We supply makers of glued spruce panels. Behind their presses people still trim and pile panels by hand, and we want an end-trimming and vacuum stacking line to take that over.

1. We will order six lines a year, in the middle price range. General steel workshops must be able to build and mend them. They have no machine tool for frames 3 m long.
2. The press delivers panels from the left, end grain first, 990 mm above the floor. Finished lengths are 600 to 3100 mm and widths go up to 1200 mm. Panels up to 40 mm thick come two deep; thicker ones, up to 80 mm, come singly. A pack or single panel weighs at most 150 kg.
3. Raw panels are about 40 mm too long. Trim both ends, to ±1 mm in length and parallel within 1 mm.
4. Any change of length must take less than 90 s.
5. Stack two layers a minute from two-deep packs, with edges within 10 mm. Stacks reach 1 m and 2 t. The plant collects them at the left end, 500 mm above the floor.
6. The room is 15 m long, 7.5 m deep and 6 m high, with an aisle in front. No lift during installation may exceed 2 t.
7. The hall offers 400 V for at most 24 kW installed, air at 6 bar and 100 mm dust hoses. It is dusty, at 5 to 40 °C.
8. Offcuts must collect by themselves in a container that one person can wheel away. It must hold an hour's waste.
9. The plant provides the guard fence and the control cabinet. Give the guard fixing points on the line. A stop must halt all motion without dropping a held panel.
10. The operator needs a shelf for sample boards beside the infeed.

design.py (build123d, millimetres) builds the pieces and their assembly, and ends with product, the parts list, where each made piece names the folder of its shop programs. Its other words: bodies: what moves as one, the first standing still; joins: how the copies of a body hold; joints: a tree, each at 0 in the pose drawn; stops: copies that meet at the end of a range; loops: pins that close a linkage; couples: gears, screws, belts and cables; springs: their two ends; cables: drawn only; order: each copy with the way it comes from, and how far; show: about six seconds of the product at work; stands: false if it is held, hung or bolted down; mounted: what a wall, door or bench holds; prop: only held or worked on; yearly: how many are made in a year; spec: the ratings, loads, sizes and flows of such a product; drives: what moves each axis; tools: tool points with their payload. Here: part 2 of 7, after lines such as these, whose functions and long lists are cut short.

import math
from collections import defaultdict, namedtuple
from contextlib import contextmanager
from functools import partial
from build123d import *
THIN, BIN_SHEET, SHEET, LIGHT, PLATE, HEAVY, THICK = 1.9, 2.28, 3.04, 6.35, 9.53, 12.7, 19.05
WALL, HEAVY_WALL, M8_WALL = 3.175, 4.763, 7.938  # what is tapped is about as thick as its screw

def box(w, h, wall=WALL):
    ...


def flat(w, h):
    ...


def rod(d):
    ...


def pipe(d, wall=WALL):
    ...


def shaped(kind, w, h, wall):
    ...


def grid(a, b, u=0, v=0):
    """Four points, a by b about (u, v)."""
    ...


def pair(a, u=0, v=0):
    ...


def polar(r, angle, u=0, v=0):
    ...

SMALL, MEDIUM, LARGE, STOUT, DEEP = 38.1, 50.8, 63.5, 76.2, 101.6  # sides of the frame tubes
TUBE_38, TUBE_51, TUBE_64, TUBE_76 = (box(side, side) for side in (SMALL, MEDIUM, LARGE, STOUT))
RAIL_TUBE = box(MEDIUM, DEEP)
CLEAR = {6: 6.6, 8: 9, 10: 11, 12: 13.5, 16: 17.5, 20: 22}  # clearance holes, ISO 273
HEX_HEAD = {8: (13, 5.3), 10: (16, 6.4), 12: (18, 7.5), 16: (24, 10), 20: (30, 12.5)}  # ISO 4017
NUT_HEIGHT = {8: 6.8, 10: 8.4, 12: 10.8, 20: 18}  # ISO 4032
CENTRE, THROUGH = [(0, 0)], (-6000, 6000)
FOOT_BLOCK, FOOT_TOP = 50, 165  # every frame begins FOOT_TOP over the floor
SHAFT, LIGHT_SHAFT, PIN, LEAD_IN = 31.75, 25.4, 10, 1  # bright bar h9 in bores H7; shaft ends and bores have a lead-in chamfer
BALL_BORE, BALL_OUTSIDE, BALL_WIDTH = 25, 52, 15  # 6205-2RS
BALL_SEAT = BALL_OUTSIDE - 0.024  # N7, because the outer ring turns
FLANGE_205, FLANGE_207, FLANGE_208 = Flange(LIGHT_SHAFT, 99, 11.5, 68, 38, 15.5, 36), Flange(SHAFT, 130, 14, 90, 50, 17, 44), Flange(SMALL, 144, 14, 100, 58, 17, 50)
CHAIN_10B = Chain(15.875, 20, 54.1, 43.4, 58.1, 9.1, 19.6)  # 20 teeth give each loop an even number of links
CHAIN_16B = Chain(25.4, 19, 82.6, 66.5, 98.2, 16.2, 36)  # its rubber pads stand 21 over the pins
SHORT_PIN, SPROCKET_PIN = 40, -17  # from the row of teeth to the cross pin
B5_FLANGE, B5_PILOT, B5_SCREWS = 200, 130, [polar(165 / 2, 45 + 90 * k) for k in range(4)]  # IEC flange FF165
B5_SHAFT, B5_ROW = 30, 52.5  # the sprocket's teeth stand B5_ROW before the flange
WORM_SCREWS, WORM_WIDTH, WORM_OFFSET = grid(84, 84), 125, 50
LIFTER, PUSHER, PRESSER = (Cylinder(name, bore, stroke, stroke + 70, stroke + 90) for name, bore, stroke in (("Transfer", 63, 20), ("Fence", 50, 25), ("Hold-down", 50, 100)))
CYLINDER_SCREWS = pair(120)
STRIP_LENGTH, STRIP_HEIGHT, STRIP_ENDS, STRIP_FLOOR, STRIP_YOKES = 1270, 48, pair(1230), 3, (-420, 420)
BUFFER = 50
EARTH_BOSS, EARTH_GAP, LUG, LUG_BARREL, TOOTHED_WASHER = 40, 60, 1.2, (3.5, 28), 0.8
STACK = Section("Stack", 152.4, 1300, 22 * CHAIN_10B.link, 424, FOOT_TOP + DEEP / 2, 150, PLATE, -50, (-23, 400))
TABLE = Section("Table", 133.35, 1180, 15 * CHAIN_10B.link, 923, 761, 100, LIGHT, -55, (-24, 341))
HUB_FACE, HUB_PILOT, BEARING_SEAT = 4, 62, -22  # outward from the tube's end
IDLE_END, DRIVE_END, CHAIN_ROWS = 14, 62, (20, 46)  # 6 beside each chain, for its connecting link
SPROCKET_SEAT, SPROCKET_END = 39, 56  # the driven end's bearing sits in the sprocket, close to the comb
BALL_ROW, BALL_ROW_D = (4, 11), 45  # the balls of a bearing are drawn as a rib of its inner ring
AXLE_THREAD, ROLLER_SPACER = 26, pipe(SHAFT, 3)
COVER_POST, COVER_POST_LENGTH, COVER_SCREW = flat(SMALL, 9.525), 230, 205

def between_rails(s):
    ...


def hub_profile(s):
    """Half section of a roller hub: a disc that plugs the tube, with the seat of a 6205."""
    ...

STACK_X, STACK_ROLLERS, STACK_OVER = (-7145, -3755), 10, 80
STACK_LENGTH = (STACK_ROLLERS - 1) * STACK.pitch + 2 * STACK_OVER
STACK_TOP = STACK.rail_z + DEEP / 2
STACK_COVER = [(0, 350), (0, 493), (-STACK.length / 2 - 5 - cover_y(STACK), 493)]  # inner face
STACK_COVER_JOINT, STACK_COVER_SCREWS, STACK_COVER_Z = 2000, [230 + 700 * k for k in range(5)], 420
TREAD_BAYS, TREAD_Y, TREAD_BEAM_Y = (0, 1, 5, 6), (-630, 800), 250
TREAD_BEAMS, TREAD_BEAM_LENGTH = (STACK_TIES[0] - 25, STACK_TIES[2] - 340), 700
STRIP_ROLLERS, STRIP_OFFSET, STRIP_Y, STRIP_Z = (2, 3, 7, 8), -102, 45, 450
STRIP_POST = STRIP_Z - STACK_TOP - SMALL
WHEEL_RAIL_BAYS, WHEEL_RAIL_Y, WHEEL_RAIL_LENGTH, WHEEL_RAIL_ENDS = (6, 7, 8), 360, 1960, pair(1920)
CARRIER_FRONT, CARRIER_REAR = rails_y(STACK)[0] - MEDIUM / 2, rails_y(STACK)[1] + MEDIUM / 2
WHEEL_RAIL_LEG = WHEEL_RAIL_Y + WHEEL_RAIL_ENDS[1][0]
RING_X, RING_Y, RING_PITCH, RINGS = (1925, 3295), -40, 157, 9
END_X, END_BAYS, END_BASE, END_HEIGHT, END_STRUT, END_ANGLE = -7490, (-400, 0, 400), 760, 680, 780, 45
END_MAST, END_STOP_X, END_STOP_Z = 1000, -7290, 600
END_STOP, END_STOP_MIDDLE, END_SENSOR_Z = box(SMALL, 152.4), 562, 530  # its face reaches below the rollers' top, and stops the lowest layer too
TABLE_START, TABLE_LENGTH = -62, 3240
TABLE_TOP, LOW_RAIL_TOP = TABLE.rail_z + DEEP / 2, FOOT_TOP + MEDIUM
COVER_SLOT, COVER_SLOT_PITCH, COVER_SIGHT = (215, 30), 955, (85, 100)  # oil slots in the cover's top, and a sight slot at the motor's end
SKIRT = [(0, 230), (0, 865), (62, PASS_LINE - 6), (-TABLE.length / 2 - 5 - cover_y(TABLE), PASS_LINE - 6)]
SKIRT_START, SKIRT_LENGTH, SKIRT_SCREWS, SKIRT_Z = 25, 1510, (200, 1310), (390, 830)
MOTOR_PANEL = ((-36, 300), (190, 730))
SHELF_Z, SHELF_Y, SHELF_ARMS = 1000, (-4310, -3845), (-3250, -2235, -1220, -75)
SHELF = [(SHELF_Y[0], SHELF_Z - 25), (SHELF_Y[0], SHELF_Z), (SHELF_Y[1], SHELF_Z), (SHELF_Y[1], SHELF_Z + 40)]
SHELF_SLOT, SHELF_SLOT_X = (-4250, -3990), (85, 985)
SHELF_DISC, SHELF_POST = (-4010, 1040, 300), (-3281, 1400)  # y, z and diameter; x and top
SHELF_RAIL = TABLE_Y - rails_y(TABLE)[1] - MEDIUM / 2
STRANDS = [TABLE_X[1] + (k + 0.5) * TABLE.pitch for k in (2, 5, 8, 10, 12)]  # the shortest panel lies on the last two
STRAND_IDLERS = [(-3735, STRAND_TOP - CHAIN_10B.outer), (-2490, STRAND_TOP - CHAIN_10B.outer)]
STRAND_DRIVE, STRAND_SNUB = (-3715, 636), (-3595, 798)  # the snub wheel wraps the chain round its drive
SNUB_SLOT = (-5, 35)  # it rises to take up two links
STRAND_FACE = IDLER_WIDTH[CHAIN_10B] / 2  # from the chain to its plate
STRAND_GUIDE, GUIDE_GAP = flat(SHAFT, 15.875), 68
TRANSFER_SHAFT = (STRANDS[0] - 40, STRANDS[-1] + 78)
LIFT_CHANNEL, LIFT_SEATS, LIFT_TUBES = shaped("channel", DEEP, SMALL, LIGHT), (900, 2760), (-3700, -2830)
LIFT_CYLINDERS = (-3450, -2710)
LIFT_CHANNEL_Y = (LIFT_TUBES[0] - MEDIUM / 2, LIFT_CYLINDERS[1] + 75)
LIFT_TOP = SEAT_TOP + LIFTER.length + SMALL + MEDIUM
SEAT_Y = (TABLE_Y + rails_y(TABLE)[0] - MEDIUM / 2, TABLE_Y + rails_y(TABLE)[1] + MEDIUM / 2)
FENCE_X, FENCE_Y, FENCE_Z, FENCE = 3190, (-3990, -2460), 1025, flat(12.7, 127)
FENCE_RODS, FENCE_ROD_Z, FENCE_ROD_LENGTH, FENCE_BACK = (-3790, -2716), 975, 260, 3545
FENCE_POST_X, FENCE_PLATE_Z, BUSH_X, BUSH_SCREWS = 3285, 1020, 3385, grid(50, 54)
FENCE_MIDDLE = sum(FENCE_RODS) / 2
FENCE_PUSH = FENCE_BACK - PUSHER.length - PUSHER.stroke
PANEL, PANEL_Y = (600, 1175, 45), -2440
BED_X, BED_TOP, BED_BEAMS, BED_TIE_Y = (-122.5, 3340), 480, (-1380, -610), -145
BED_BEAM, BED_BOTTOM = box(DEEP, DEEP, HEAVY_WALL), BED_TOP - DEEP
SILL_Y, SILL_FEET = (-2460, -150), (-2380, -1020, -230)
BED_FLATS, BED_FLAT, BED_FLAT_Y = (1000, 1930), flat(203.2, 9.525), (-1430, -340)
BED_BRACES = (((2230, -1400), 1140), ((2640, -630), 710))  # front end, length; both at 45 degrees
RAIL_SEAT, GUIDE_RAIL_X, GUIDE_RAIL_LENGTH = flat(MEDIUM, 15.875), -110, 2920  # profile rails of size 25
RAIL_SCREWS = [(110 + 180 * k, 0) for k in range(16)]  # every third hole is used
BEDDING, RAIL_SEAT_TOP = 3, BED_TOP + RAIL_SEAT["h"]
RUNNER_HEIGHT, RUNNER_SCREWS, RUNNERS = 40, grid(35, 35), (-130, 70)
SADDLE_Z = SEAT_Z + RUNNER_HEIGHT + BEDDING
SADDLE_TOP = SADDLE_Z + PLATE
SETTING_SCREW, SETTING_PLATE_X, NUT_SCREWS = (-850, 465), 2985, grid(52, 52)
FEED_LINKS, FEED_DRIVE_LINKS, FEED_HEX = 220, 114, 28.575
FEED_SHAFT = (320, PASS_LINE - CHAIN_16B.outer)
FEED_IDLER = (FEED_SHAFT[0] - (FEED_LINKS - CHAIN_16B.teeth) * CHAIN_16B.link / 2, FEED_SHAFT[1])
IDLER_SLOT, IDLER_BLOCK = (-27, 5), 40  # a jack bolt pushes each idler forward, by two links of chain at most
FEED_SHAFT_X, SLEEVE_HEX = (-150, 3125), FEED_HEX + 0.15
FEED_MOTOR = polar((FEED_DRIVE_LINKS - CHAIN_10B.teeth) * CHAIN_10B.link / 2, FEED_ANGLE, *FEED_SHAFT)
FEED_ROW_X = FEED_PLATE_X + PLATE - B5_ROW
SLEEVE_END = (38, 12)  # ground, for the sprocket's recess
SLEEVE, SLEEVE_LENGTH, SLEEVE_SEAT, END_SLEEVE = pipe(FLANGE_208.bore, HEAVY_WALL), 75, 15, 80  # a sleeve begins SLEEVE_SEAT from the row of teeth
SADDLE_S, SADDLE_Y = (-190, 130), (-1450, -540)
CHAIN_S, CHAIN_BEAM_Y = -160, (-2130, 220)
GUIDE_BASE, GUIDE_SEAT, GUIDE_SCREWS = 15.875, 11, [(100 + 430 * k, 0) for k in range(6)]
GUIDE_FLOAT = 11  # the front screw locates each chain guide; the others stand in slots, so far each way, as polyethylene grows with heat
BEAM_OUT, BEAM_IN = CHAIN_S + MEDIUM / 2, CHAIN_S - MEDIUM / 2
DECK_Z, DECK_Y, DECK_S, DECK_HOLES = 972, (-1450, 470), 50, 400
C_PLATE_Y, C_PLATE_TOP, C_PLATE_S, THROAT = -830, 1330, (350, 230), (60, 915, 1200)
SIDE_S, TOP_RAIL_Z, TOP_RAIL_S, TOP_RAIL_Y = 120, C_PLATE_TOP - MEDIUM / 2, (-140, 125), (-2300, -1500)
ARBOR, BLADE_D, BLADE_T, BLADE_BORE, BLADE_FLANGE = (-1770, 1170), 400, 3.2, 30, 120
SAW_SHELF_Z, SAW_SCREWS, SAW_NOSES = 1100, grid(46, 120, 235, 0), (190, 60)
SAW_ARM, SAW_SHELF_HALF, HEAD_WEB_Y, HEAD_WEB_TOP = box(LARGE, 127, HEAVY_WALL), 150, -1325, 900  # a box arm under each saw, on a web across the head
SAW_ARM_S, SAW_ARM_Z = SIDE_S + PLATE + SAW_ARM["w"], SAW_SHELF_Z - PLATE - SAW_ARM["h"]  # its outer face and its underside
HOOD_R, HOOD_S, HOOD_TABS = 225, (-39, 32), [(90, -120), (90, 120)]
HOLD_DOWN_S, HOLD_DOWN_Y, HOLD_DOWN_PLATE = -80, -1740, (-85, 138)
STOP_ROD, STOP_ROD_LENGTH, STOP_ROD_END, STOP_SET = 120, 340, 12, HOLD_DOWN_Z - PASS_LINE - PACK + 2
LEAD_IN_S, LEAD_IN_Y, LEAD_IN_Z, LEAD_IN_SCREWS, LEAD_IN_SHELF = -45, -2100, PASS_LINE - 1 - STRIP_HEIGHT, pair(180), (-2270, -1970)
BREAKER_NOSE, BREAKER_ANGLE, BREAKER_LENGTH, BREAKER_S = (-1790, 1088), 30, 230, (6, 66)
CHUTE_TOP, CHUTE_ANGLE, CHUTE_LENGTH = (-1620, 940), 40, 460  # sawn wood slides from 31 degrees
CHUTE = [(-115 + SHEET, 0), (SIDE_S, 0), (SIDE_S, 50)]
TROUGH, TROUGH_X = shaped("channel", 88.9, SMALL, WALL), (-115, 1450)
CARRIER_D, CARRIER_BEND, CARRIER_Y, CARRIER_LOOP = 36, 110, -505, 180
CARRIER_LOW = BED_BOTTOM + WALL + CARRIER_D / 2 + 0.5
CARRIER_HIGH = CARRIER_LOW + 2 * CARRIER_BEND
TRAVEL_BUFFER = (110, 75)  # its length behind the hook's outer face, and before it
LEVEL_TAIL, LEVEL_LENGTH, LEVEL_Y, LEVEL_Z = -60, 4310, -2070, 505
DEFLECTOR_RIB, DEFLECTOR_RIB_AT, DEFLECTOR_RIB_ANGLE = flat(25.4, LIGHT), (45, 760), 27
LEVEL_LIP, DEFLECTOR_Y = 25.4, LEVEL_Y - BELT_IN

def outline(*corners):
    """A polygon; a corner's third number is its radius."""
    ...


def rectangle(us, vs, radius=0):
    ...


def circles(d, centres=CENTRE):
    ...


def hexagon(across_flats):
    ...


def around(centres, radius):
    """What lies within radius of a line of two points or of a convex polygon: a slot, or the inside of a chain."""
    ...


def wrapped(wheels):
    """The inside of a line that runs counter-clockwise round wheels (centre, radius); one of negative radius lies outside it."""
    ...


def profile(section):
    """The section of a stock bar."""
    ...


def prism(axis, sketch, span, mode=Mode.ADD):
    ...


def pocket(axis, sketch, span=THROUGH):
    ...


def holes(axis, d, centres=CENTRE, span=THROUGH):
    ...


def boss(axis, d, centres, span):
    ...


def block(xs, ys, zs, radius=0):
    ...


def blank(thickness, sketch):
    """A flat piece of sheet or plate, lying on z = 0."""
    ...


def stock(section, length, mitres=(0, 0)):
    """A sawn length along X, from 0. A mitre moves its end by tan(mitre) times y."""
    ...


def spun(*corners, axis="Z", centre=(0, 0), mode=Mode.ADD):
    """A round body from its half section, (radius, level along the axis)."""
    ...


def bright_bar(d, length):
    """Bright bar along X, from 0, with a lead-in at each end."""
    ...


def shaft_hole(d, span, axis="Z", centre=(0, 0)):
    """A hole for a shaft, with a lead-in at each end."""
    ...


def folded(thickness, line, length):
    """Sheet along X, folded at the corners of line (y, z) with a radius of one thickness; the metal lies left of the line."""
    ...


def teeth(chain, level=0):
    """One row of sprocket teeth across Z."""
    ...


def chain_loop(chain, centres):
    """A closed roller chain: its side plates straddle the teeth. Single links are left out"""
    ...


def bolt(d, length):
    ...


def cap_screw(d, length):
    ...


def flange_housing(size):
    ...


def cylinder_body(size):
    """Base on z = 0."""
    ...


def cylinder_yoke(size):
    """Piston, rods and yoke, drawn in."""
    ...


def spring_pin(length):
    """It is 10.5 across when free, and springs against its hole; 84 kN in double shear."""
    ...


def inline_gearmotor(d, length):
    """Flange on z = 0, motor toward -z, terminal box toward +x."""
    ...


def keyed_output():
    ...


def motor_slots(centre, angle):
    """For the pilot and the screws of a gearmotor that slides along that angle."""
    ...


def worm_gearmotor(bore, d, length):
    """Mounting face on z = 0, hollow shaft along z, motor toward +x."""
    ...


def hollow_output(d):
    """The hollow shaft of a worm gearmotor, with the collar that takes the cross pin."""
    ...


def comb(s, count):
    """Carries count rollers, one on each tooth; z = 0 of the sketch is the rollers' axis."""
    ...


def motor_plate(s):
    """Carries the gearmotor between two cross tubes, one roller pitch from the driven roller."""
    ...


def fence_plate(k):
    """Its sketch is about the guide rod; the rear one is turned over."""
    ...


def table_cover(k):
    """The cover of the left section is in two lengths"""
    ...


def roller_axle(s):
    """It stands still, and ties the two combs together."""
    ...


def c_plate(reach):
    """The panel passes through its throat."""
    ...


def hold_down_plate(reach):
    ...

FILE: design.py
def make_bolt_m12x40():
    with BuildPart() as part:
        bolt(12, 40)
    return part.part


def make_bolt_m12x50():
    with BuildPart() as part:
        bolt(12, 50)
    return part.part


def make_bolt_m12x65():
    with BuildPart() as part:
        bolt(12, 65)
    return part.part


def make_bolt_m12x80():
    with BuildPart() as part:
        bolt(12, 80)
    return part.part


def make_bolt_m16x25():
    with BuildPart() as part:
        bolt(16, 25)
    return part.part


def make_bolt_m16x35():
    with BuildPart() as part:
        bolt(16, 35)
    return part.part


def make_left_hand_bolt():
    """The cut tightens it on the left saw."""
    with BuildPart() as part:
        prism("Z", hexagon(HEX_HEAD[16][0]), (0, HEX_HEAD[16][1]))
        boss("Z", 16, CENTRE, (0, -35))  # threaded
    return part.part


def make_bolt_m20x40():
    with BuildPart() as part:
        bolt(20, 40)
    return part.part


def make_screw_m6x10():
    with BuildPart() as part:
        cap_screw(6, 10)
    return part.part


def make_screw_m6x16():
    with BuildPart() as part:
        cap_screw(6, 16)
    return part.part


def make_screw_m6x20():
    with BuildPart() as part:
        cap_screw(6, 20)
    return part.part


def make_screw_m6x25():
    with BuildPart() as part:
        cap_screw(6, 25)
    return part.part


def make_screw_m8x12():
    with BuildPart() as part:
        cap_screw(8, 12)
    return part.part


def make_screw_m8x16():
    with BuildPart() as part:
        cap_screw(8, 16)
    return part.part


def make_screw_m8x20():
    with BuildPart() as part:
        cap_screw(8, 20)
    return part.part


def make_screw_m8x50():
    with BuildPart() as part:
        cap_screw(8, 50)
    return part.part


def make_cover_screw():
    with BuildPart() as part:
        spun((0, -12), (4, -12), (4, 0), (7, 0), (7, 0.7), (6.3, 1.8), (2.9, 4.4), (0, 4.4))
        pocket("Z", hexagon(5), (1.8, 4.4))
    return part.part


def make_nut_m8():
    with BuildPart() as part:
        blank(NUT_HEIGHT[8], hexagon(HEX_HEAD[8][0]))
        holes("Z", 8)
    return part.part


def make_nut_m10():
    with BuildPart() as part:
        blank(NUT_HEIGHT[10], hexagon(HEX_HEAD[10][0]))
        holes("Z", 10)
    return part.part


def make_nut_m12():
    with BuildPart() as part:
        blank(NUT_HEIGHT[12], hexagon(HEX_HEAD[12][0]))
        holes("Z", 12)
    return part.part


def make_nut_m20():
    with BuildPart() as part:
        blank(NUT_HEIGHT[20], hexagon(HEX_HEAD[20][0]))
        holes("Z", 20)
    return part.part


def make_washer_m16():
    with BuildPart() as part:
        blank(3, circles(30))
        holes("Z", 17)
    return part.part


def make_cross_pin():
    with BuildPart() as part:
        spring_pin(60)
    return part.part


def make_short_cross_pin():
    with BuildPart() as part:
        spring_pin(SHORT_PIN)
    return part.part


def make_bearing_outer_ring():
    with BuildPart() as part:
        blank(BALL_WIDTH, circles(BALL_OUTSIDE))
        holes("Z", 34.2)
    return part.part


def make_bearing_inner_ring():
    with BuildPart() as part:
        blank(BALL_WIDTH, circles(33.6))
        holes("Z", BALL_BORE)
    return part.part


def make_levelling_foot():
    with BuildPart() as part:
        blank(8, outline((100, 0, 16), (0, 72, 56), (-100, 0, 16), (0, -72, 56)))
        spun((0, 8), (50, 8), (18, 26), (0, 26))
        boss("Z", 20, CENTRE, (26, FOOT_TOP - 10))  # threaded
        holes("Z", 13, pair(132))
    return part.part


def make_foot_block():
    """Takes the stud of a levelling foot."""
    with BuildPart() as part:
        stock(flat(MEDIUM, MEDIUM), FOOT_BLOCK)
        holes("X", 20, CENTRE, (0, FOOT_BLOCK))  # tapped
    return part.part


def make_small_flange_housing():
    with BuildPart() as part:
        flange_housing(FLANGE_205)
    return part.part


def make_small_flange_insert():
    with BuildPart() as part:
        boss("Z", FLANGE_205.ring, CENTRE, (2, FLANGE_205.height))
        shaft_hole(FLANGE_205.bore, (2, FLANGE_205.height))
    return part.part


def make_flange_housing():
    with BuildPart() as part:
        flange_housing(FLANGE_207)
    return part.part


def make_flange_insert():
    with BuildPart() as part:
        boss("Z", FLANGE_207.ring, CENTRE, (2, FLANGE_207.height))
        shaft_hole(FLANGE_207.bore, (2, FLANGE_207.height))
    return part.part


def make_large_flange_housing():
    with BuildPart() as part:
        flange_housing(FLANGE_208)
    return part.part


def make_large_flange_insert():
    with BuildPart() as part:
        boss("Z", FLANGE_208.ring, CENTRE, (2, FLANGE_208.height))
        shaft_hole(FLANGE_208.bore, (2, FLANGE_208.height))
    return part.part


def make_motor_sprocket():
    with BuildPart() as part:
        teeth(CHAIN_10B)
        boss("Z", 60, CENTRE, (-28, 0))
        holes("Z", B5_SHAFT)
        pocket("Z", rectangle((-4, 4), (0, B5_SHAFT / 2 + 3.3)))
    return part.part


def make_shaft_sprocket():
    with BuildPart() as part:
        teeth(CHAIN_10B)
        boss("Z", 60, CENTRE, (-28, 0))
        shaft_hole(SHAFT, (-28, CHAIN_10B.tooth / 2))
        holes("X", PIN, [(0, SPROCKET_PIN)])
    return part.part


def make_transfer_cylinder():
    with BuildPart() as part:
        cylinder_body(LIFTER)
        holes("Z", 8, CYLINDER_SCREWS, (0, 18))  # tapped
    return part.part


def make_transfer_yoke():
    with BuildPart() as part:
        cylinder_yoke(LIFTER)
        holes("Z", 8, CYLINDER_SCREWS, (LIFTER.length, LIFTER.body + 2))  # tapped
    return part.part


def make_fence_cylinder():
    with BuildPart() as part:
        cylinder_body(PUSHER)
        holes("Z", 8, CYLINDER_SCREWS, (0, 18))  # tapped
    return part.part


def make_fence_yoke():
    with BuildPart() as part:
        cylinder_yoke(PUSHER)
        holes("Z", 8, CYLINDER_SCREWS, (PUSHER.length, PUSHER.body + 2))  # tapped
    return part.part


def make_hold_down_cylinder():
    with BuildPart() as part:
        cylinder_body(PRESSER)
        holes("Z", 8, CYLINDER_SCREWS, (0, 18))  # tapped
    return part.part


def make_hold_down_yoke():
    with BuildPart() as part:
        cylinder_yoke(PRESSER)
        holes("Z", 8, CYLINDER_SCREWS, (PRESSER.length, PRESSER.body + 2))  # tapped
    return part.part


def make_wheel_strip():
    # Its wheels are drawn as one with the channel
    with BuildPart() as part:
        prism("X", profile(shaped("channel", 42, 26, STRIP_FLOOR)), (-STRIP_LENGTH / 2, STRIP_LENGTH / 2))
        boss("Y", 40, [(60 * k + 30, STRIP_HEIGHT - 20) for k in range(-10, 10)], (-19, 19))
        holes("Z", CLEAR[8], STRIP_ENDS + [(x + u, v) for x in STRIP_YOKES for u, v in [*CYLINDER_SCREWS, (-STOP_ROD, 0)]], (0, STRIP_FLOOR))
    return part.part


def make_travel_buffer():
    # A hydraulic shock absorber with its lock nut; its rod is drawn out
    with BuildPart() as part:
        inside, reach = TRAVEL_BUFFER
        boss("Z", 33, CENTRE, (-inside, 0))  # threaded
        prism("Z", hexagon(41), (0, 12))
        boss("Z", 12, CENTRE, (12, reach))
        boss("Z", 28, CENTRE, (reach - 10, reach))
    return part.part


def make_lift_buffer():
    with BuildPart() as part:
        blank(BUFFER, circles(50))
        boss("Z", 10, CENTRE, (0, -15))  # threaded
    return part.part


def make_earth_boss():
    # Earths its frame; its end face is left bare
    with BuildPart() as part:
        stock(rod(THICK), EARTH_BOSS)
        holes("X", 8, CENTRE, (EARTH_BOSS, EARTH_BOSS - 20))  # tapped
    return part.part


def make_earth_lug():
    with BuildPart() as part:
        height, end = LUG_BARREL
        blank(LUG, circles(16))
        block((0, 14), (-3, 3), (0, LUG))
        boss("X", 6.6, [(0, height)], (12, end))
        holes("Z", 8.4)
    return part.part


def make_toothed_washer():
    with BuildPart() as part:
        blank(TOOTHED_WASHER, circles(15))
        holes("Z", 8.4)
        holes("Z", 2.5, [polar(7.5, 45 * k) for k in range(8)])
    return part.part


def make_proximity_switch():
    """Its face is on z = 0."""
    with BuildPart() as part:
        boss("Z", 18, CENTRE, (0, 65))  # threaded
        boss("Z", 12, CENTRE, (65, 80))
    return part.part


def make_terminal_box():
    # Its keyed socket takes the cable from the cabinet
    with BuildPart() as part:
        block((-75, 75), (-75, 75), (0, 80), 8)
        pocket("Z", outline((-42, -17), (42, -17), (42, 11), (36, 17), (-42, 17)), (60, 80))
        block((-100, 100), (-15, 15), (0, 4))
        holes("Z", CLEAR[8], pair(176))
    return part.part


def make_stop_button():
    with BuildPart() as part:
        block((-35, 35), (-35, 35), (0, 55), 6)
        block((-58, 58), (-12, 12), (0, 4))
        spun((0, 55), (14, 55), (14, 70), (20, 70), (20, 82, 6), (0, 82))
        holes("Z", CLEAR[8], pair(94))
    return part.part


# ---- Rollers ----
def make_stack_roller_tube():
    with BuildPart() as part:
        stock(pipe(STACK.d), STACK.length)
    return part.part


def make_table_roller_tube():
    with BuildPart() as part:
        stock(pipe(TABLE.d), TABLE.length)
    return part.part


def make_stack_roller_hub():
    with BuildPart() as part:
        spun(*sum(hub_profile(STACK), []))
    return part.part


def make_table_roller_hub():
    with BuildPart() as part:
        spun(*sum(hub_profile(TABLE), []))
    return part.part


def make_stack_roller_axle():
    with BuildPart() as part:
        roller_axle(STACK)
    return part.part


def make_table_roller_axle():
    with BuildPart() as part:
        roller_axle(TABLE)
    return part.part


def make_idle_spacer():
    with BuildPart() as part:
        stock(ROLLER_SPACER, IDLE_END - BEARING_SEAT - BALL_WIDTH)
    return part.part


def make_drive_spacer():
    with BuildPart() as part:
        stock(ROLLER_SPACER, DRIVE_END - SPROCKET_SEAT - BALL_WIDTH)
    return part.part


def make_roller_outer_ring():
    with BuildPart() as part:
        blank(BALL_WIDTH, circles(BALL_OUTSIDE))
        holes("Z", 34.2)
        holes("Z", BALL_ROW_D + 0.2, CENTRE, (BALL_ROW[0] - 0.1, BALL_ROW[1] + 0.1))
    return part.part


def make_roller_inner_ring():
    """Its load stands still, so it is a push fit on the axle."""
    with BuildPart() as part:
        blank(BALL_WIDTH, circles(33.6))
        boss("Z", BALL_ROW_D, CENTRE, BALL_ROW)
        shaft_hole(LIGHT_SHAFT, (0, BALL_WIDTH))
    return part.part


def make_twin_sprocket():
    with BuildPart() as part:
        boss("Z", 78, CENTRE, (HUB_FACE, SPROCKET_END))
        for row in CHAIN_ROWS:
            teeth(CHAIN_10B, row)
        holes("Z", HUB_PILOT, CENTRE, (HUB_FACE, HUB_FACE + 4))
        spun((0, SPROCKET_SEAT), (BALL_SEAT / 2, SPROCKET_SEAT), (BALL_SEAT / 2, SPROCKET_END - LEAD_IN), (BALL_SEAT / 2 + LEAD_IN, SPROCKET_END), (0, SPROCKET_END), mode=Mode.SUBTRACT)
        holes("Z", 44)
    return part.part


def make_stack_chain():
    with BuildPart() as part:
        chain_loop(CHAIN_10B, [(0, 0), (STACK.pitch, 0)])
    return part.part


def make_table_chain():
    with BuildPart() as part:
        chain_loop(CHAIN_10B, [(0, 0), (TABLE.pitch, 0)])
    return part.part


# ---- Stack conveyor ----
def make_stack_rail():
    with BuildPart() as part:
        stock(RAIL_TUBE, STACK_LENGTH)
    return part.part


def make_stack_cross_tube():
    with BuildPart() as part:
        stock(TUBE_51, between_rails(STACK))
    return part.part


def make_stack_comb():
    with BuildPart() as part:
        comb(STACK, STACK_ROLLERS // 2)
    return part.part


def make_stack_motor_plate():
    with BuildPart() as part:
        motor_plate(STACK)
    return part.part


def make_stack_gearmotor():
    with BuildPart() as part:
        inline_gearmotor(140, 460)
        holes("Z", 10, B5_SCREWS, (0, -22))  # tapped
    return part.part


def make_stack_gearmotor_shaft():
    with BuildPart() as part:
        keyed_output()
    return part.part


def make_cover_post():
    with BuildPart() as part:
        stock(COVER_POST, COVER_POST_LENGTH)
        holes("Z", 8, [(COVER_SCREW, 0)])  # tapped
    return part.part


def make_long_stack_cover():
    # The cover of a section is in two lengths
    with BuildPart() as part:
        folded(THIN, STACK_COVER, STACK_COVER_JOINT)
        holes("Y", CLEAR[8], [(x, STACK_COVER_Z) for x in STACK_COVER_SCREWS[:3]])
    return part.part


def make_short_stack_cover():
    with BuildPart() as part:
        folded(THIN, STACK_COVER, STACK_LENGTH - STACK_COVER_JOINT)
        holes("Y", CLEAR[8], [(x - STACK_COVER_JOINT, STACK_COVER_Z) for x in STACK_COVER_SCREWS[3:]])
    return part.part


def make_tread():
    """Fills the gap between two rollers."""
    with BuildPart() as part:
        stock(box(DEEP, MEDIUM), TREAD_Y[1] - TREAD_Y[0])
    return part.part


def make_tread_beam():
    with BuildPart() as part:
        stock(TUBE_51, TREAD_BEAM_LENGTH)
    return part.part


def make_strip_carrier():
    with BuildPart() as part:
        stock(TUBE_38, CARRIER_REAR - CARRIER_FRONT)
    return part.part


def make_strip_post():
    with BuildPart() as part:
        stock(flat(25.4, 25.4), STRIP_POST)
        holes("X", 8, CENTRE, (STRIP_POST, STRIP_POST - 18))  # tapped
    return part.part


def make_wheel_rail_carrier():
    with BuildPart() as part:
        stock(box(LARGE, SMALL), WHEEL_RAIL_LEG + MEDIUM / 2 - CARRIER_FRONT)
    return part.part


def make_wheel_rail_leg():
    with BuildPart() as part:
        stock(TUBE_51, STACK_TOP - FOOT_TOP)
    return part.part


def make_wheel_rail():
    # Its rollers are drawn as one with the side bars
    with BuildPart() as part:
        block((-WHEEL_RAIL_LENGTH / 2, WHEEL_RAIL_LENGTH / 2), (-35, 35), (0, 24))
        pocket("Z", rectangle((-WHEEL_RAIL_LENGTH / 2 + 40, WHEEL_RAIL_LENGTH / 2 - 40), (-31, 31)))
        pocket("Z", rectangle((-WHEEL_RAIL_LENGTH, WHEEL_RAIL_LENGTH), (-31, 31)), (STRIP_FLOOR, 24))
        boss("Y", 76, [(145 * k, STRIP_HEIGHT - 38) for k in range(-6, 7)], (-32, 32))
        holes("Z", CLEAR[8], WHEEL_RAIL_ENDS)
    return part.part


def make_ring_strip():
    # A row of eyes
    with BuildPart() as part:
        blank(SHEET, rectangle((0, (RINGS - 1) * RING_PITCH), (-5, 5)))
        boss("Z", 66, [(k * RING_PITCH, 0) for k in range(RINGS)], (0, SHEET))
        holes("Z", 46, [(k * RING_PITCH, 0) for k in range(RINGS)])
    return part.part


def make_ring_bar():
    # Carries the row of eyes
    with BuildPart() as part:
        stock(flat(THICK, THICK), (RINGS - 1) * RING_PITCH)
    return part.part


def make_ring_strip_stand():
    with BuildPart() as part:
        top = STRIP_Z - THICK - STACK_TOP
        blank(HEAVY, outline((-125, 0), (25, 0), (25, top), (-25, top), (-25, 50, 10), (-125, 50)))
    return part.part


# ---- End frame ----
def make_end_frame_base():
    with BuildPart() as part:
        stock(TUBE_64, END_BASE)
        holes("Z", CLEAR[16], [(50, 0), (END_BASE - 200, 0)])
    return part.part


def make_end_frame_post():
    with BuildPart() as part:
        stock(TUBE_64, END_HEIGHT - LARGE)
    return part.part


def make_end_frame_strut():
    with BuildPart() as part:
        stock(TUBE_64, END_STRUT, (-END_ANGLE, END_ANGLE))
    return part.part


def make_end_frame_tie():
    with BuildPart() as part:
        stock(TUBE_64, END_BAYS[2] - END_BAYS[0] + LARGE)
    return part.part


def make_end_frame_rung():
    with BuildPart() as part:
        stock(TUBE_51, END_BAYS[1] - END_BAYS[0] - LARGE)
    return part.part


def make_end_frame_mast():
    with BuildPart() as part:
        stock(TUBE_38, END_MAST - END_HEIGHT + 70)
    return part.part


def make_end_frame_flag():
    """Takes the light curtain of the plant's fence."""
    with BuildPart() as part:
        blank(LIGHT, rectangle((0, 90), (0, 440), 8))
        pocket("Z", around([(45, 280), (45, 390)], 12))
    return part.part


def make_end_frame_lug():
    with BuildPart() as part:
        blank(LIGHT, rectangle((0, 250), (-55, 55), 10))
        holes("Z", 45, [(80, 0)])
    return part.part


def make_end_stop_arm():
    with BuildPart() as part:
        stock(TUBE_38, END_STOP_X - END_X - LARGE / 2 - SMALL / 2)
    return part.part


def make_end_stop_bar():
    with BuildPart() as part:
        length = END_BAYS[2] - END_BAYS[0] + 100
        stock(END_STOP, length)
        holes("Y", 25, [(length / 2, END_SENSOR_Z - END_STOP_MIDDLE)])  # for the stack sensor's beam
    return part.part


# ---- Front table ----
def make_table_rail():
    with BuildPart() as part:
        stock(RAIL_TUBE, TABLE_LENGTH)
    return part.part


def make_table_low_rail():
    with BuildPart() as part:
        stock(TUBE_51, TABLE_LENGTH)
    return part.part


def make_table_leg():
    with BuildPart() as part:
        stock(box(MEDIUM, STOUT), TABLE_TOP - DEEP - LOW_RAIL_TOP)
    return part.part


def make_table_cross_tube():
    with BuildPart() as part:
        stock(TUBE_51, between_rails(TABLE))
    return part.part


def make_table_comb():
    with BuildPart() as part:
        comb(TABLE, 7)
    return part.part


def make_short_table_comb():
    with BuildPart() as part:
        comb(TABLE, 6)
    return part.part


def make_table_motor_plate():
    with BuildPart() as part:
        motor_plate(TABLE)
    return part.part


def make_table_gearmotor():
    with BuildPart() as part:
        inline_gearmotor(160, 480)
        holes("Z", 10, B5_SCREWS, (0, -22))  # tapped
    return part.part


def make_table_gearmotor_shaft():
    with BuildPart() as part:
        keyed_output()
    return part.part


def make_table_cover():
    with BuildPart() as part:
        table_cover(0)
        pocket("Z", around(pair(35, *COVER_SIGHT), 8))
    return part.part


def make_end_table_cover():
    with BuildPart() as part:
        table_cover(1)
    return part.part


def make_table_skirt():
    # The front of the right section is in two lengths
    with BuildPart() as part:
        folded(THIN, SKIRT, SKIRT_LENGTH)
        holes("Y", CLEAR[8], [(x, z) for x in SKIRT_SCREWS for z in SKIRT_Z])
    return part.part


def make_motor_panel():
    with BuildPart() as part:
        blank(SHEET, rectangle(*MOTOR_PANEL, 6))
        for z in (250, 330):
            pocket("Z", rectangle((-20, 260), (z, z + 45), 8))
    return part.part


def make_shelf_arm():
    """Its top edge stands between the shelf panels as a rib."""
    with BuildPart() as part:
        blank(LIGHT, outline((SHELF_RAIL, 720), (SHELF_RAIL, 970), (SHELF_Y[1], 970), (SHELF_Y[1], SHELF_Z + 40), (SHELF_Y[0] - 4, SHELF_Z + 8), (SHELF_Y[0] - 4, SHELF_Z - 30), (SHELF_RAIL - 50, 720)))
    return part.part


def make_shelf_panel():
    with BuildPart() as part:
        folded(SHEET, SHELF, SHELF_ARMS[1] - SHELF_ARMS[0] - LIGHT)
        pocket("Z", around([(SHELF_SLOT_X[0], y) for y in SHELF_SLOT], CLEAR[10] / 2))
    return part.part


def make_long_shelf_panel():
    with BuildPart() as part:
        folded(SHEET, SHELF, SHELF_ARMS[3] - SHELF_ARMS[2] - LIGHT)
        for x in SHELF_SLOT_X:
            pocket("Z", around([(x, y) for y in SHELF_SLOT], CLEAR[10] / 2))
    return part.part


def make_shelf_disc():
    """Closes each end of the shelf."""
    with BuildPart() as part:
        blank(LIGHT, circles(SHELF_DISC[2]))
        holes("Z", 40)
    return part.part


def make_shelf_post():
    with BuildPart() as part:
        stock(TUBE_38, SHELF_POST[1] - TABLE_TOP)
    return part.part


def make_shelf_bracket():
    with BuildPart() as part:
        stock(box(DEEP, DEEP, HEAVY_WALL), 170)
    return part.part


def make_shelf_stop():
    """Set along its slot to the width of the panels."""
    with BuildPart() as part:
        spun((0, 0), (19, 0), (19, 6), (13, 10), (13, 46, 5), (0, 46))
        prism("Y", outline((0, 28), (78, 44, 4), (78, 58, 4), (0, 44)), (-9, 9))
        boss("Z", 10, CENTRE, (0, -20))  # threaded
    return part.part


# ---- Cross transfer ----
def make_cylinder_seat():
    with BuildPart() as part:
        stock(LIFT_CHANNEL, SEAT_Y[1] - SEAT_Y[0])
        holes("Z", CLEAR[8], [spot for y in LIFT_CYLINDERS for spot in pair(120, y - SEAT_Y[0])])
    return part.part


def make_lift_channel():
    with BuildPart() as part:
        stock(LIFT_CHANNEL, LIFT_CHANNEL_Y[1] - LIFT_CHANNEL_Y[0])
        holes("Z", CLEAR[8], [spot for y in LIFT_CYLINDERS for spot in pair(120, y - LIFT_CHANNEL_Y[0])])
    return part.part


def make_lift_tube():
    with BuildPart() as part:
        stock(TUBE_51, TRANSFER_SHAFT[1] - TRANSFER_SHAFT[0])
    return part.part


def make_strand_plate():
    with BuildPart() as part:
        (front, z), (rear, _), (y, low), (snub, level) = *STRAND_IDLERS, STRAND_DRIVE, STRAND_SNUB
        a, b = LIFT_TUBES
        middle = (snub + b) / 2
        blank(HEAVY, outline((y - 100, low + 60, 30), (y - 100, low - 60, 30), (a - 30, LIFT_TOP), (b + 30, LIFT_TOP), (b + 30, z - 35, 30), (rear + 30, z - 35, 15), (rear + 30, z + 42, 15), (front - 30, z + 42, 15)))
        for span in ((snub + 45, middle - 25), (middle + 25, b - 40)):
            pocket("Z", rectangle(span, (LIFT_TOP + 50, z - 45), 25))
        pocket("Z", around([(snub, level + way) for way in SNUB_SLOT], CLEAR[12] / 2))
        holes("Z", SHAFT + 6, [STRAND_DRIVE])
        holes("Z", CLEAR[8], [(y + u, low + v) for u, v in WORM_SCREWS])
        holes("Z", 12, STRAND_IDLERS + pair(FLANGE_207.bolts, y, low))  # tapped
    return part.part


def make_strand_guide():
    """The upper run of the chain lies on it."""
    with BuildPart() as part:
        stock(STRAND_GUIDE, STRAND_IDLERS[1][0] - STRAND_IDLERS[0][0] - 2 * GUIDE_GAP)
    return part.part


def make_strand_chain():
    # The pack rides on its straight side plates. Single links are left out
    with BuildPart() as part:
        chain, (front, rear) = CHAIN_10B, STRAND_IDLERS
        for wheel, snub, mode in ((chain.outer, chain.inner, Mode.ADD), (chain.inner, chain.outer, Mode.SUBTRACT)):
            prism("Z", wrapped([(front, wheel), (STRAND_DRIVE, wheel), (STRAND_SNUB, -snub), (rear, wheel)]), (-chain.width / 2, chain.width / 2), mode)
        holes("Z", 2 * chain.tip + 0.4, [front, STRAND_DRIVE, STRAND_SNUB, rear], (-chain.tooth / 2 - 0.3, chain.tooth / 2 + 0.3))
    return part.part


def make_strand_idler():
    with BuildPart() as part:
        teeth(CHAIN_10B)
        holes("Z", 30.4)
    return part.part


def make_strand_idler_hub():
    with BuildPart() as part:
        boss("Z", 30, CENTRE, (-STRAND_FACE, STRAND_FACE))
        holes("Z", 12.2)
    return part.part


def make_transfer_shaft():
    with BuildPart() as part:
        bright_bar(SHAFT, TRANSFER_SHAFT[1] - TRANSFER_SHAFT[0])
        pins = [x + SPROCKET_PIN for x in STRANDS] + [STRANDS[2] + STRAND_FACE + HEAVY + WORM_WIDTH + 17]
        holes("Y", PIN, [(x - TRANSFER_SHAFT[0], 0) for x in pins])  # reamed
    return part.part

def make_transfer_gearmotor():
    with BuildPart() as part:
        worm_gearmotor(SHAFT, 140, 330)
        holes("Z", 8, WORM_SCREWS, (0, 20))  # tapped
    return part.part


def make_transfer_gearmotor_shaft():
    with BuildPart() as part:
        hollow_output(SHAFT)
    return part.part


# ---- Fence ----
def make_fence():
    """Its bolts lie under the pack. Their holes are wide, so that each rod finds its bush before it is tightened."""
    with BuildPart() as part:
        stock(FENCE, FENCE_Y[1] - FENCE_Y[0])
        holes("Y", 12, [(y - FENCE_Y[0], FENCE_ROD_Z - FENCE_Z) for y in FENCE_RODS])
    return part.part


def make_fence_rod():
    with BuildPart() as part:
        bright_bar(LIGHT_SHAFT, FENCE_ROD_LENGTH)
        holes("X", 10, CENTRE, (0, 24))  # tapped
    return part.part


def make_fence_post():
    with BuildPart() as part:
        stock(TUBE_51, FENCE_PLATE_Z - TABLE_TOP)
    return part.part


def make_fence_plate():
    with BuildPart() as part:
        fence_plate(0)
    return part.part


def make_rear_fence_plate():
    with BuildPart() as part:
        fence_plate(1)
    return part.part


def make_fence_back_bar():
    with BuildPart() as part:
        stock(shaped("angle", SMALL, STOUT, LIGHT), FENCE_RODS[1] - FENCE_RODS[0] + 2 * 90)
        holes("Y", CLEAR[8], pair(120, FENCE_MIDDLE - FENCE_RODS[0] + 90, 45))
    return part.part


def make_fence_bush():
    with BuildPart() as part:
        block((-34, 34), (-38, 38), (-25, FENCE_PLATE_Z - FENCE_ROD_Z))
        spun((0, -34), (LIGHT_SHAFT / 2 + 1, -34), (LIGHT_SHAFT / 2 + 0.1, -8), (LIGHT_SHAFT / 2 + 0.1, 8), (LIGHT_SHAFT / 2 + 1, 34), (0, 34), axis="X", mode=Mode.SUBTRACT)  # the bush swivels
        holes("Z", 8, BUSH_SCREWS, (FENCE_PLATE_Z - FENCE_ROD_Z, 17))  # tapped
    return part.part


def make_fence_push_rod():
    with BuildPart() as part:
        stock(pipe(LIGHT_SHAFT), FENCE_PUSH - PLATE - FENCE_X - FENCE["w"])
    return part.part


def make_fence_push_plate():
    with BuildPart() as part:
        blank(PLATE, rectangle((-74, 74), (-25, 25), 8))
        holes("Z", CLEAR[8], CYLINDER_SCREWS)
    return part.part


def make_panel():
    # The workpiece; it is drawn at its trimmed length
    with BuildPart() as part:
        block((-PANEL[0], 0), (-PANEL[1], 0), (0, PANEL[2]))
    return part.part


# ---- Trimmer bed ----
def make_sill():
    with BuildPart() as part:
        stock(box(STOUT, STOUT, HEAVY_WALL), SILL_Y[1] - SILL_Y[0])
    return part.part


def make_left_end_plate():
    """Low at the front, where the moving head passes over it."""
    with BuildPart() as part:
        y, z = FEED_SHAFT
        blank(HEAVY, outline((-1500, FOOT_TOP), (-100, FOOT_TOP), (y + 100, 700, 60), (y + 100, z + 60, 30), (-680, z + 60, 30), (-680, 565, 40), (-1500, 565, 40)))
        pocket("Z", outline((-520, 580, 30), (60, 580, 30), (220, 820, 30), (-520, 820, 30)))
        holes("Z", FLANGE_208.bore + 6, [FEED_SHAFT])
        pocket("Z", around([SETTING_SCREW, (SETTING_SCREW[0], 600)], 15))
        holes("Z", 12, pair(FLANGE_208.bolts, *FEED_SHAFT))  # tapped
        holes("Z", 10, pair(FLANGE_205.bolts, *SETTING_SCREW))  # tapped
    return part.part


def make_right_end_plate():
    with BuildPart() as part:
        blank(PLATE, rectangle((-1500, -100), (FOOT_TOP, BED_TOP + 15), 20))
        pocket("Z", rectangle((-1270, -720), (280, 430), 30))
    return part.part


def make_bed_beam():
    with BuildPart() as part:
        stock(BED_BEAM, BED_X[1] - BED_X[0])
    return part.part


def make_bed_tie():
    with BuildPart() as part:
        stock(RAIL_TUBE, BED_X[1] - BED_X[0])
    return part.part


def make_bed_flat():
    with BuildPart() as part:
        stock(BED_FLAT, BED_FLAT_Y[1] - BED_FLAT_Y[0])
    return part.part


def make_long_bed_brace():
    with BuildPart() as part:
        stock(box(STOUT, MEDIUM), BED_BRACES[0][1])
    return part.part


def make_short_bed_brace():
    with BuildPart() as part:
        stock(box(STOUT, MEDIUM), BED_BRACES[1][1])
    return part.part


def make_tie_rod():
    with BuildPart() as part:
        stock(rod(THICK), SETTING_PLATE_X - BED_X[0])
    return part.part


def make_rail_seat():
    with BuildPart() as part:
        stock(RAIL_SEAT, BED_X[1] - GUIDE_RAIL_X - 10)
        holes("Z", 6, RAIL_SCREWS)  # tapped
    return part.part


def make_rail_bedding():
    with BuildPart() as part:
        blank(BEDDING, rectangle((0, GUIDE_RAIL_LENGTH), (-22, 22)))
        holes("Z", CLEAR[6], RAIL_SCREWS)
    return part.part


def make_saddle_bedding():
    with BuildPart() as part:
        blank(BEDDING, rectangle((-38, 38), (-24, 24)))
        holes("Z", CLEAR[6], RUNNER_SCREWS)
    return part.part


def make_guide_rail():
    with BuildPart() as part:
        prism("X", outline((-11.5, 0), (11.5, 0), (11.5, 8), (8.5, 11), (8.5, 13), (11.5, 16), (11.5, 22), (-11.5, 22), (-11.5, 16), (-8.5, 13), (-8.5, 11), (-11.5, 8)), (0, GUIDE_RAIL_LENGTH))
        holes("Z", CLEAR[6], RAIL_SCREWS)
        holes("Z", 11, RAIL_SCREWS, (13, 22))
    return part.part


def make_runner_block():
    with BuildPart() as part:
        block((-42, 42), (-24, 24), (5.5, RUNNER_HEIGHT))
        pocket("X", outline((-11.6, 0), (11.6, 0), (11.6, 8.05), (8.6, 11.05), (8.6, 12.95), (11.6, 15.95), (11.6, 22.1), (-11.6, 22.1), (-11.6, 15.95), (-8.6, 12.95), (-8.6, 11.05), (-11.6, 8.05)))
        holes("Z", 6, RUNNER_SCREWS, (RUNNER_HEIGHT, RUNNER_HEIGHT - 9))  # tapped
    return part.part


def make_saddle_packer():
    """Stands in for a runner block under the fixed head."""
    with BuildPart() as part:
        length = RUNNER_HEIGHT + BEDDING
        stock(flat(MEDIUM, STOUT), length)
        holes("X", 6, RUNNER_SCREWS, (length, length - 14))  # tapped
    return part.part


def make_rail_stop():
    # Keeps the runner blocks on their rail, as the end plate does on the left
    with BuildPart() as part:
        stock(flat(MEDIUM, 25.4), RUNNER_HEIGHT + BEDDING - 10)
    return part.part


def make_cable_trough():
    with BuildPart() as part:
        stock(TROUGH, TROUGH_X[1] - TROUGH_X[0])
    return part.part


def make_trough_clip():
    """Holds the fixed end of the round energy chain."""
    with BuildPart() as part:
        blank(LIGHT, rectangle((CARRIER_Y - 30, CARRIER_Y + 30), (BED_BOTTOM + WALL, CARRIER_LOW + 32)))
        pocket("Z", around([(CARRIER_Y, CARRIER_LOW), (CARRIER_Y, BED_BOTTOM - 20)], CARRIER_D / 2 + 0.5))
    return part.part


def make_setting_plate():
    with BuildPart() as part:
        y, z = SETTING_SCREW
        blank(HEAVY, rectangle((BED_BEAMS[0] + DEEP / 2, BED_BEAMS[1] - DEEP / 2), (BED_BOTTOM + 1, SADDLE_Z - 5)))
        pocket("Z", around([SETTING_SCREW, (y, 600)], 15))
        holes("Z", CLEAR[8], [(y + u, z + v) for u, v in WORM_SCREWS])
        holes("Z", 10, pair(FLANGE_205.bolts, y, z))  # tapped
    return part.part


def make_setting_gearmotor():
    with BuildPart() as part:
        worm_gearmotor(LIGHT_SHAFT, 125, 370)
        holes("Z", 8, WORM_SCREWS, (0, 20))  # tapped
    return part.part


def make_setting_gearmotor_shaft():
    with BuildPart() as part:
        hollow_output(LIGHT_SHAFT)
    return part.part


def make_setting_screw():
    """Its axis is z, which reads as the line's x."""
    with BuildPart() as part:
        spun((0, BED_X[0] - 50), (LIGHT_SHAFT / 2, BED_X[0] - 50), (LIGHT_SHAFT / 2, BED_X[0] + FLANGE_205.height), (16, BED_X[0] + FLANGE_205.height), (16, SETTING_PLATE_X - WORM_WIDTH - 30),
             (LIGHT_SHAFT / 2, SETTING_PLATE_X - WORM_WIDTH - 30), (LIGHT_SHAFT / 2, SETTING_PLATE_X + 50), (0, SETTING_PLATE_X + 50))
        holes("X", PIN, [(0, SETTING_PLATE_X - WORM_WIDTH - 17)])
    return part.part


def make_setting_nut():
    with BuildPart() as part:
        block((-38, 38), (-38, 38), (0, 14), 8)
        boss("Z", 50, CENTRE, (14, 80))
        holes("Z", 32.2)
        holes("Z", CLEAR[8], NUT_SCREWS)
    return part.part


def make_nut_bracket():
    """Open below, so that the head can be set down over the screw."""
    with BuildPart() as part:
        y, z = SETTING_SCREW
        blank(PLATE, outline((y - 70, SADDLE_Z), (y - 42, z - 42, 8), (y - 17, z - 42), (y - 17, z + 17, 16), (y + 17, z + 17, 16), (y + 17, z - 42), (y + 42, z - 42, 8), (y + 70, SADDLE_Z)))
        holes("Z", 8, [(y + u, z + v) for u, v in NUT_SCREWS])  # tapped
    return part.part


def make_carrier_eye():
    """Holds the moving end of the round energy chain."""
    with BuildPart() as part:
        y, z = CARRIER_Y, CARRIER_HIGH
        blank(LIGHT, outline((SADDLE_Y[1] - 50, SADDLE_TOP), (SADDLE_Y[1] - 2, SADDLE_TOP), (y + 35, z - 35, 15), (y + 35, z + 35, 20), (y - 45, z + 35, 20)))
        holes("Z", CARRIER_D + 1, [(y, z)])
    return part.part


def make_feed_motor_plate():
    with BuildPart() as part:
        y, z = FEED_MOTOR
        blank(PLATE, outline((BED_BEAMS[1] + DEEP / 2, BED_BOTTOM + 1), (BED_TIE_Y - MEDIUM / 2, BED_BOTTOM + 1), (BED_TIE_Y - MEDIUM / 2, BED_TOP), (y + 110, z + 110, 40), (y - 110, z + 110, 40), (BED_BEAMS[1] + DEEP / 2, BED_TOP)))
        motor_slots(FEED_MOTOR, 180)
    return part.part


def make_feed_gearmotor():
    with BuildPart() as part:
        inline_gearmotor(160, 480)
        holes("Z", 10, B5_SCREWS, (0, -22))  # tapped
    return part.part


def make_feed_gearmotor_shaft():
    with BuildPart() as part:
        keyed_output()
    return part.part


def make_feed_drive_chain():
    with BuildPart() as part:
        chain_loop(CHAIN_10B, [FEED_MOTOR, FEED_SHAFT])
    return part.part


def make_feed_drive_sprocket():
    with BuildPart() as part:
        teeth(CHAIN_10B)
        boss("Z", 60, CENTRE, (-28, 0))
        pocket("Z", hexagon(SLEEVE_HEX))
        holes("Y", PIN, [(0, SPROCKET_PIN)])
    return part.part


def make_feed_shaft():
    """Hexagon bar: the left sprocket slides along it."""
    with BuildPart() as part:
        stock({"type": "hex", "af": FEED_HEX}, FEED_SHAFT_X[1] - FEED_SHAFT_X[0])
        holes("Z", PIN, [(FEED_ROW_X + SPROCKET_PIN - FEED_SHAFT_X[0], 0), (BED_X[0] + END_SLEEVE - 22 - FEED_SHAFT_X[0], 0)])  # reamed
    return part.part


def make_sprocket_sleeve():
    """Broached to the hexagon of the feed shaft. One is drawn through each bearing into the sprocket, on a hexagon mandrel."""
    with BuildPart() as part:
        stock(SLEEVE, SLEEVE_LENGTH)
        d, length = SLEEVE_END
        spun((d / 2, 0), (d, 0), (d, length), (d / 2, length), axis="X", mode=Mode.SUBTRACT)
        pocket("X", hexagon(SLEEVE_HEX))
    return part.part


def make_end_sleeve():
    with BuildPart() as part:
        stock(SLEEVE, END_SLEEVE)
        pocket("X", hexagon(SLEEVE_HEX))
        holes("Z", PIN, [(END_SLEEVE - 22, 0)])  # reamed
    return part.part


# ---- Trimmer heads ----
def make_saddle():
    with BuildPart() as part:
        blank(PLATE, rectangle(SADDLE_S, SADDLE_Y, 10))
        pocket("Z", rectangle((-90, 80), (-1290, -950), 30))
        holes("Z", CLEAR[6], [spot for s in RUNNERS for y in BED_BEAMS for spot in grid(35, 35, s, y)])
    return part.part


def make_beam_stand():
    with BuildPart() as part:
        blank(PLATE, rectangle((BED_BEAMS[0] + 45, BED_BEAMS[1] - 45), (SADDLE_TOP, DECK_Z)))
        pocket("Z", rectangle((-1260, -900), (620, 800), 30))
    return part.part


def make_chain_beam():
    with BuildPart() as part:
        stock(RAIL_TUBE, CHAIN_BEAM_Y[1] - CHAIN_BEAM_Y[0])
        holes("Z", 6, GUIDE_SCREWS, (DEEP / 2, DEEP / 2 - WALL))  # tapped
    return part.part


def make_chain_guide():
    """A wear strip: its rib runs between the chain's plates, carries the rollers and keeps the chain straight."""
    with BuildPart() as part:
        span = (0, CHAIN_BEAM_Y[1] - CHAIN_BEAM_Y[0])
        block(span, (-CHAIN_16B.width / 2, CHAIN_16B.width / 2), (0, GUIDE_BASE))
        block(span, (-CHAIN_16B.tooth / 2, CHAIN_16B.tooth / 2), (GUIDE_BASE, GUIDE_BASE + 3))
        for d, depth in ((CLEAR[6], THROUGH), (11, (GUIDE_SEAT, GUIDE_BASE + 3))):
            holes("Z", d, GUIDE_SCREWS[:1], depth)
            for spot in GUIDE_SCREWS[1:]:
                pocket("Z", around(pair(2 * GUIDE_FLOAT, *spot), d / 2), depth)
    return part.part


def make_sprocket_cheek():
    with BuildPart() as part:
        y, z = FEED_SHAFT
        blank(HEAVY, outline((y - 260, z - 45), (y + 110, z - 60, 30), (y + 110, DECK_Z), (y - 260, DECK_Z)))
        holes("Z", FLANGE_208.bore + 6, [FEED_SHAFT])
        holes("Z", 12, pair(FLANGE_208.bolts, y, z))  # tapped
    return part.part


def make_idler_cheek():
    with BuildPart() as part:
        y, z = FEED_IDLER
        blank(HEAVY, rectangle((y - 60, y + 240), (z - 45, z + 52), 20))
        pocket("Z", around([(y + way, z) for way in IDLER_SLOT], CLEAR[12] / 2))
    return part.part


def make_idler_block():
    """The nut of the idler's bolt; the jack bolt bears on it."""
    with BuildPart() as part:
        stock(flat(SMALL, THICK), IDLER_BLOCK)
        holes("Z", 12, [(IDLER_BLOCK / 2, 0)])  # tapped
    return part.part


def make_deck():
    """Covers the sprocket's bearing; the left one is turned end for end."""
    with BuildPart() as part:
        folded(SHEET, [(-DECK_S, -45), (-DECK_S, 0), (-BEAM_OUT, 0)], DECK_Y[1] - DECK_Y[0])
        holes("Z", 25, pair(DECK_HOLES, (DECK_Y[1] - DECK_Y[0]) / 2, -BEAM_OUT - 30))
    return part.part


def make_feed_chain():
    with BuildPart() as part:
        chain_loop(CHAIN_16B, [FEED_IDLER, FEED_SHAFT])
    return part.part


def make_feed_sprocket():
    """The hexagon shaft drives it directly, and keeps the teeth of both heads in line."""
    with BuildPart() as part:
        teeth(CHAIN_16B)
        boss("Z", 60, CENTRE, (-25, 25))
        pocket("Z", hexagon(SLEEVE_HEX))
        for side in (-1, 1):
            holes("Z", SLEEVE_END[0] - 0.03, CENTRE, (side * SLEEVE_SEAT, side * 25))
    return part.part


def make_feed_idler():
    with BuildPart() as part:
        teeth(CHAIN_16B)
        holes("Z", 40.4)
    return part.part


def make_feed_idler_hub():
    with BuildPart() as part:
        boss("Z", 40, CENTRE, (-MEDIUM / 2, MEDIUM / 2))
        holes("Z", 12.2)
    return part.part


def make_left_c_plate():
    with BuildPart() as part:
        c_plate(C_PLATE_S[0])
    return part.part


def make_right_c_plate():
    with BuildPart() as part:
        c_plate(C_PLATE_S[1])
    return part.part


def make_head_side_plate():
    with BuildPart() as part:
        back, top, shelf = C_PLATE_Y - PLATE / 2, TOP_RAIL_Z - MEDIUM / 2, SAW_SHELF_Z - PLATE
        blank(PLATE, outline((back, SADDLE_TOP), (SADDLE_Y[0], SADDLE_TOP), (-1930, 680, 30), (-1930, shelf), (-1590, shelf, 20), (TOP_RAIL_Y[1], top), (back, top)))
        pocket("Z", rectangle((-1250, -920), (640, SAW_ARM_Z - 50), 50))
        pocket("Z", rectangle((-1150, -950), (SAW_SHELF_Z, 1200), 30))  # for the air tubes
    return part.part


def make_saw_arm():
    with BuildPart() as part:
        stock(SAW_ARM, C_PLATE_Y - PLATE / 2 - ARBOR[0] + SAW_SHELF_HALF)
    return part.part


def make_saw_rib():
    """Props the saw arm, in the plane of the head web."""
    with BuildPart() as part:
        wall = SIDE_S + PLATE
        blank(PLATE, outline((wall, SADDLE_TOP + 10), (wall + 15, SADDLE_TOP + 10), (C_PLATE_S[1], 700, 40), (C_PLATE_S[1], SAW_ARM_Z, 10), (wall, SAW_ARM_Z)))
    return part.part


def make_head_web():
    """Closes the head to a box with the C plate, the beam stand and the side plate."""
    with BuildPart() as part:
        blank(PLATE, rectangle((BEAM_OUT + PLATE, SIDE_S), (SADDLE_TOP, HEAD_WEB_TOP)))
        pocket("Z", around([(0, 660), (0, 790)], 50))
    return part.part


def make_long_top_rail():
    with BuildPart() as part:
        stock(TUBE_51, C_PLATE_Y - PLATE / 2 - TOP_RAIL_Y[0])
    return part.part


def make_short_top_rail():
    with BuildPart() as part:
        stock(TUBE_51, C_PLATE_Y - PLATE / 2 - TOP_RAIL_Y[1])
    return part.part


def make_head_yoke():
    """Joins the top rails and carries the rear hold-down cylinder. Its sketch reads y, and s from that cylinder."""
    with BuildPart() as part:
        hold_down_plate(TOP_RAIL_S[1] + MEDIUM / 2)
        holes("Z", CLEAR[8], CYLINDER_SCREWS)
    return part.part


def make_saw_shelf():
    with BuildPart() as part:
        blank(PLATE, rectangle((72, 335), (-SAW_SHELF_HALF, SAW_SHELF_HALF), 15))
        holes("Z", CLEAR[10], SAW_SCREWS)
        holes("Z", 8, HOOD_TABS)  # tapped
    return part.part


def make_shelf_gusset():
    with BuildPart() as part:
        top = SAW_SHELF_Z - PLATE
        blank(PLATE, outline((SAW_ARM_S, top), (285, top), (285, top - 15), (SAW_ARM_S + 15, SAW_ARM_Z + 15), (SAW_ARM_S, SAW_ARM_Z + 15)))
    return part.part


def make_chute():
    """The left one is turned end for end."""
    with BuildPart() as part:
        folded(SHEET, [(CHUTE[0][0], 50), *CHUTE], CHUTE_LENGTH)
    return part.part


def make_breaker():
    """Its sketch reads the way down the ramp, and s."""
    with BuildPart() as part:
        near, far = BREAKER_S
        blank(PLATE, outline((0, near), (BREAKER_LENGTH, near), (BREAKER_LENGTH, SIDE_S), (45, SIDE_S), (45, far, 10), (0, far)))
    return part.part


def make_lead_in_shelf():
    """The left one is turned over."""
    with BuildPart() as part:
        blank(PLATE, rectangle((BEAM_OUT + HEAVY, LEAD_IN_S + 25), LEAD_IN_SHELF))
        holes("Z", 8, [(LEAD_IN_S, LEAD_IN_Y + y) for y, _ in LEAD_IN_SCREWS])  # tapped
    return part.part


def make_deflector():
    """Hangs over the level belt's front lip, and keeps the offcuts on the belt."""
    with BuildPart() as part:
        top, low = LEAD_IN_Z - PLATE, LEVEL_Z + DEEP / 2 + LEVEL_LIP + 4
        blank(SHEET, outline((-85, top), (LEAD_IN_S + 25, top), (300, top - 40, 20), (300, low, 20), (-115, low, 20), (-115, 780, 20), (-85, 840, 20)))
    return part.part


def make_deflector_rib():
    with BuildPart() as part:
        stock(DEFLECTOR_RIB, 210)
    return part.part


def make_lead_in_strip():
    # Bears the panel close to the blade; its wheels are drawn as one with the channel
    with BuildPart() as part:
        prism("X", profile(shaped("channel", 42, 26, STRIP_FLOOR)), (-280, 280))
        boss("Y", 40, [(60 * k, STRIP_HEIGHT - 20) for k in range(-4, 5)], (-19, 19))
        holes("Z", CLEAR[8], LEAD_IN_SCREWS, (0, STRIP_FLOOR))
    return part.part


def make_hold_down_plate():
    with BuildPart() as part:
        hold_down_plate(HOLD_DOWN_S + 32)
        holes("Z", CLEAR[8], CYLINDER_SCREWS)
    return part.part
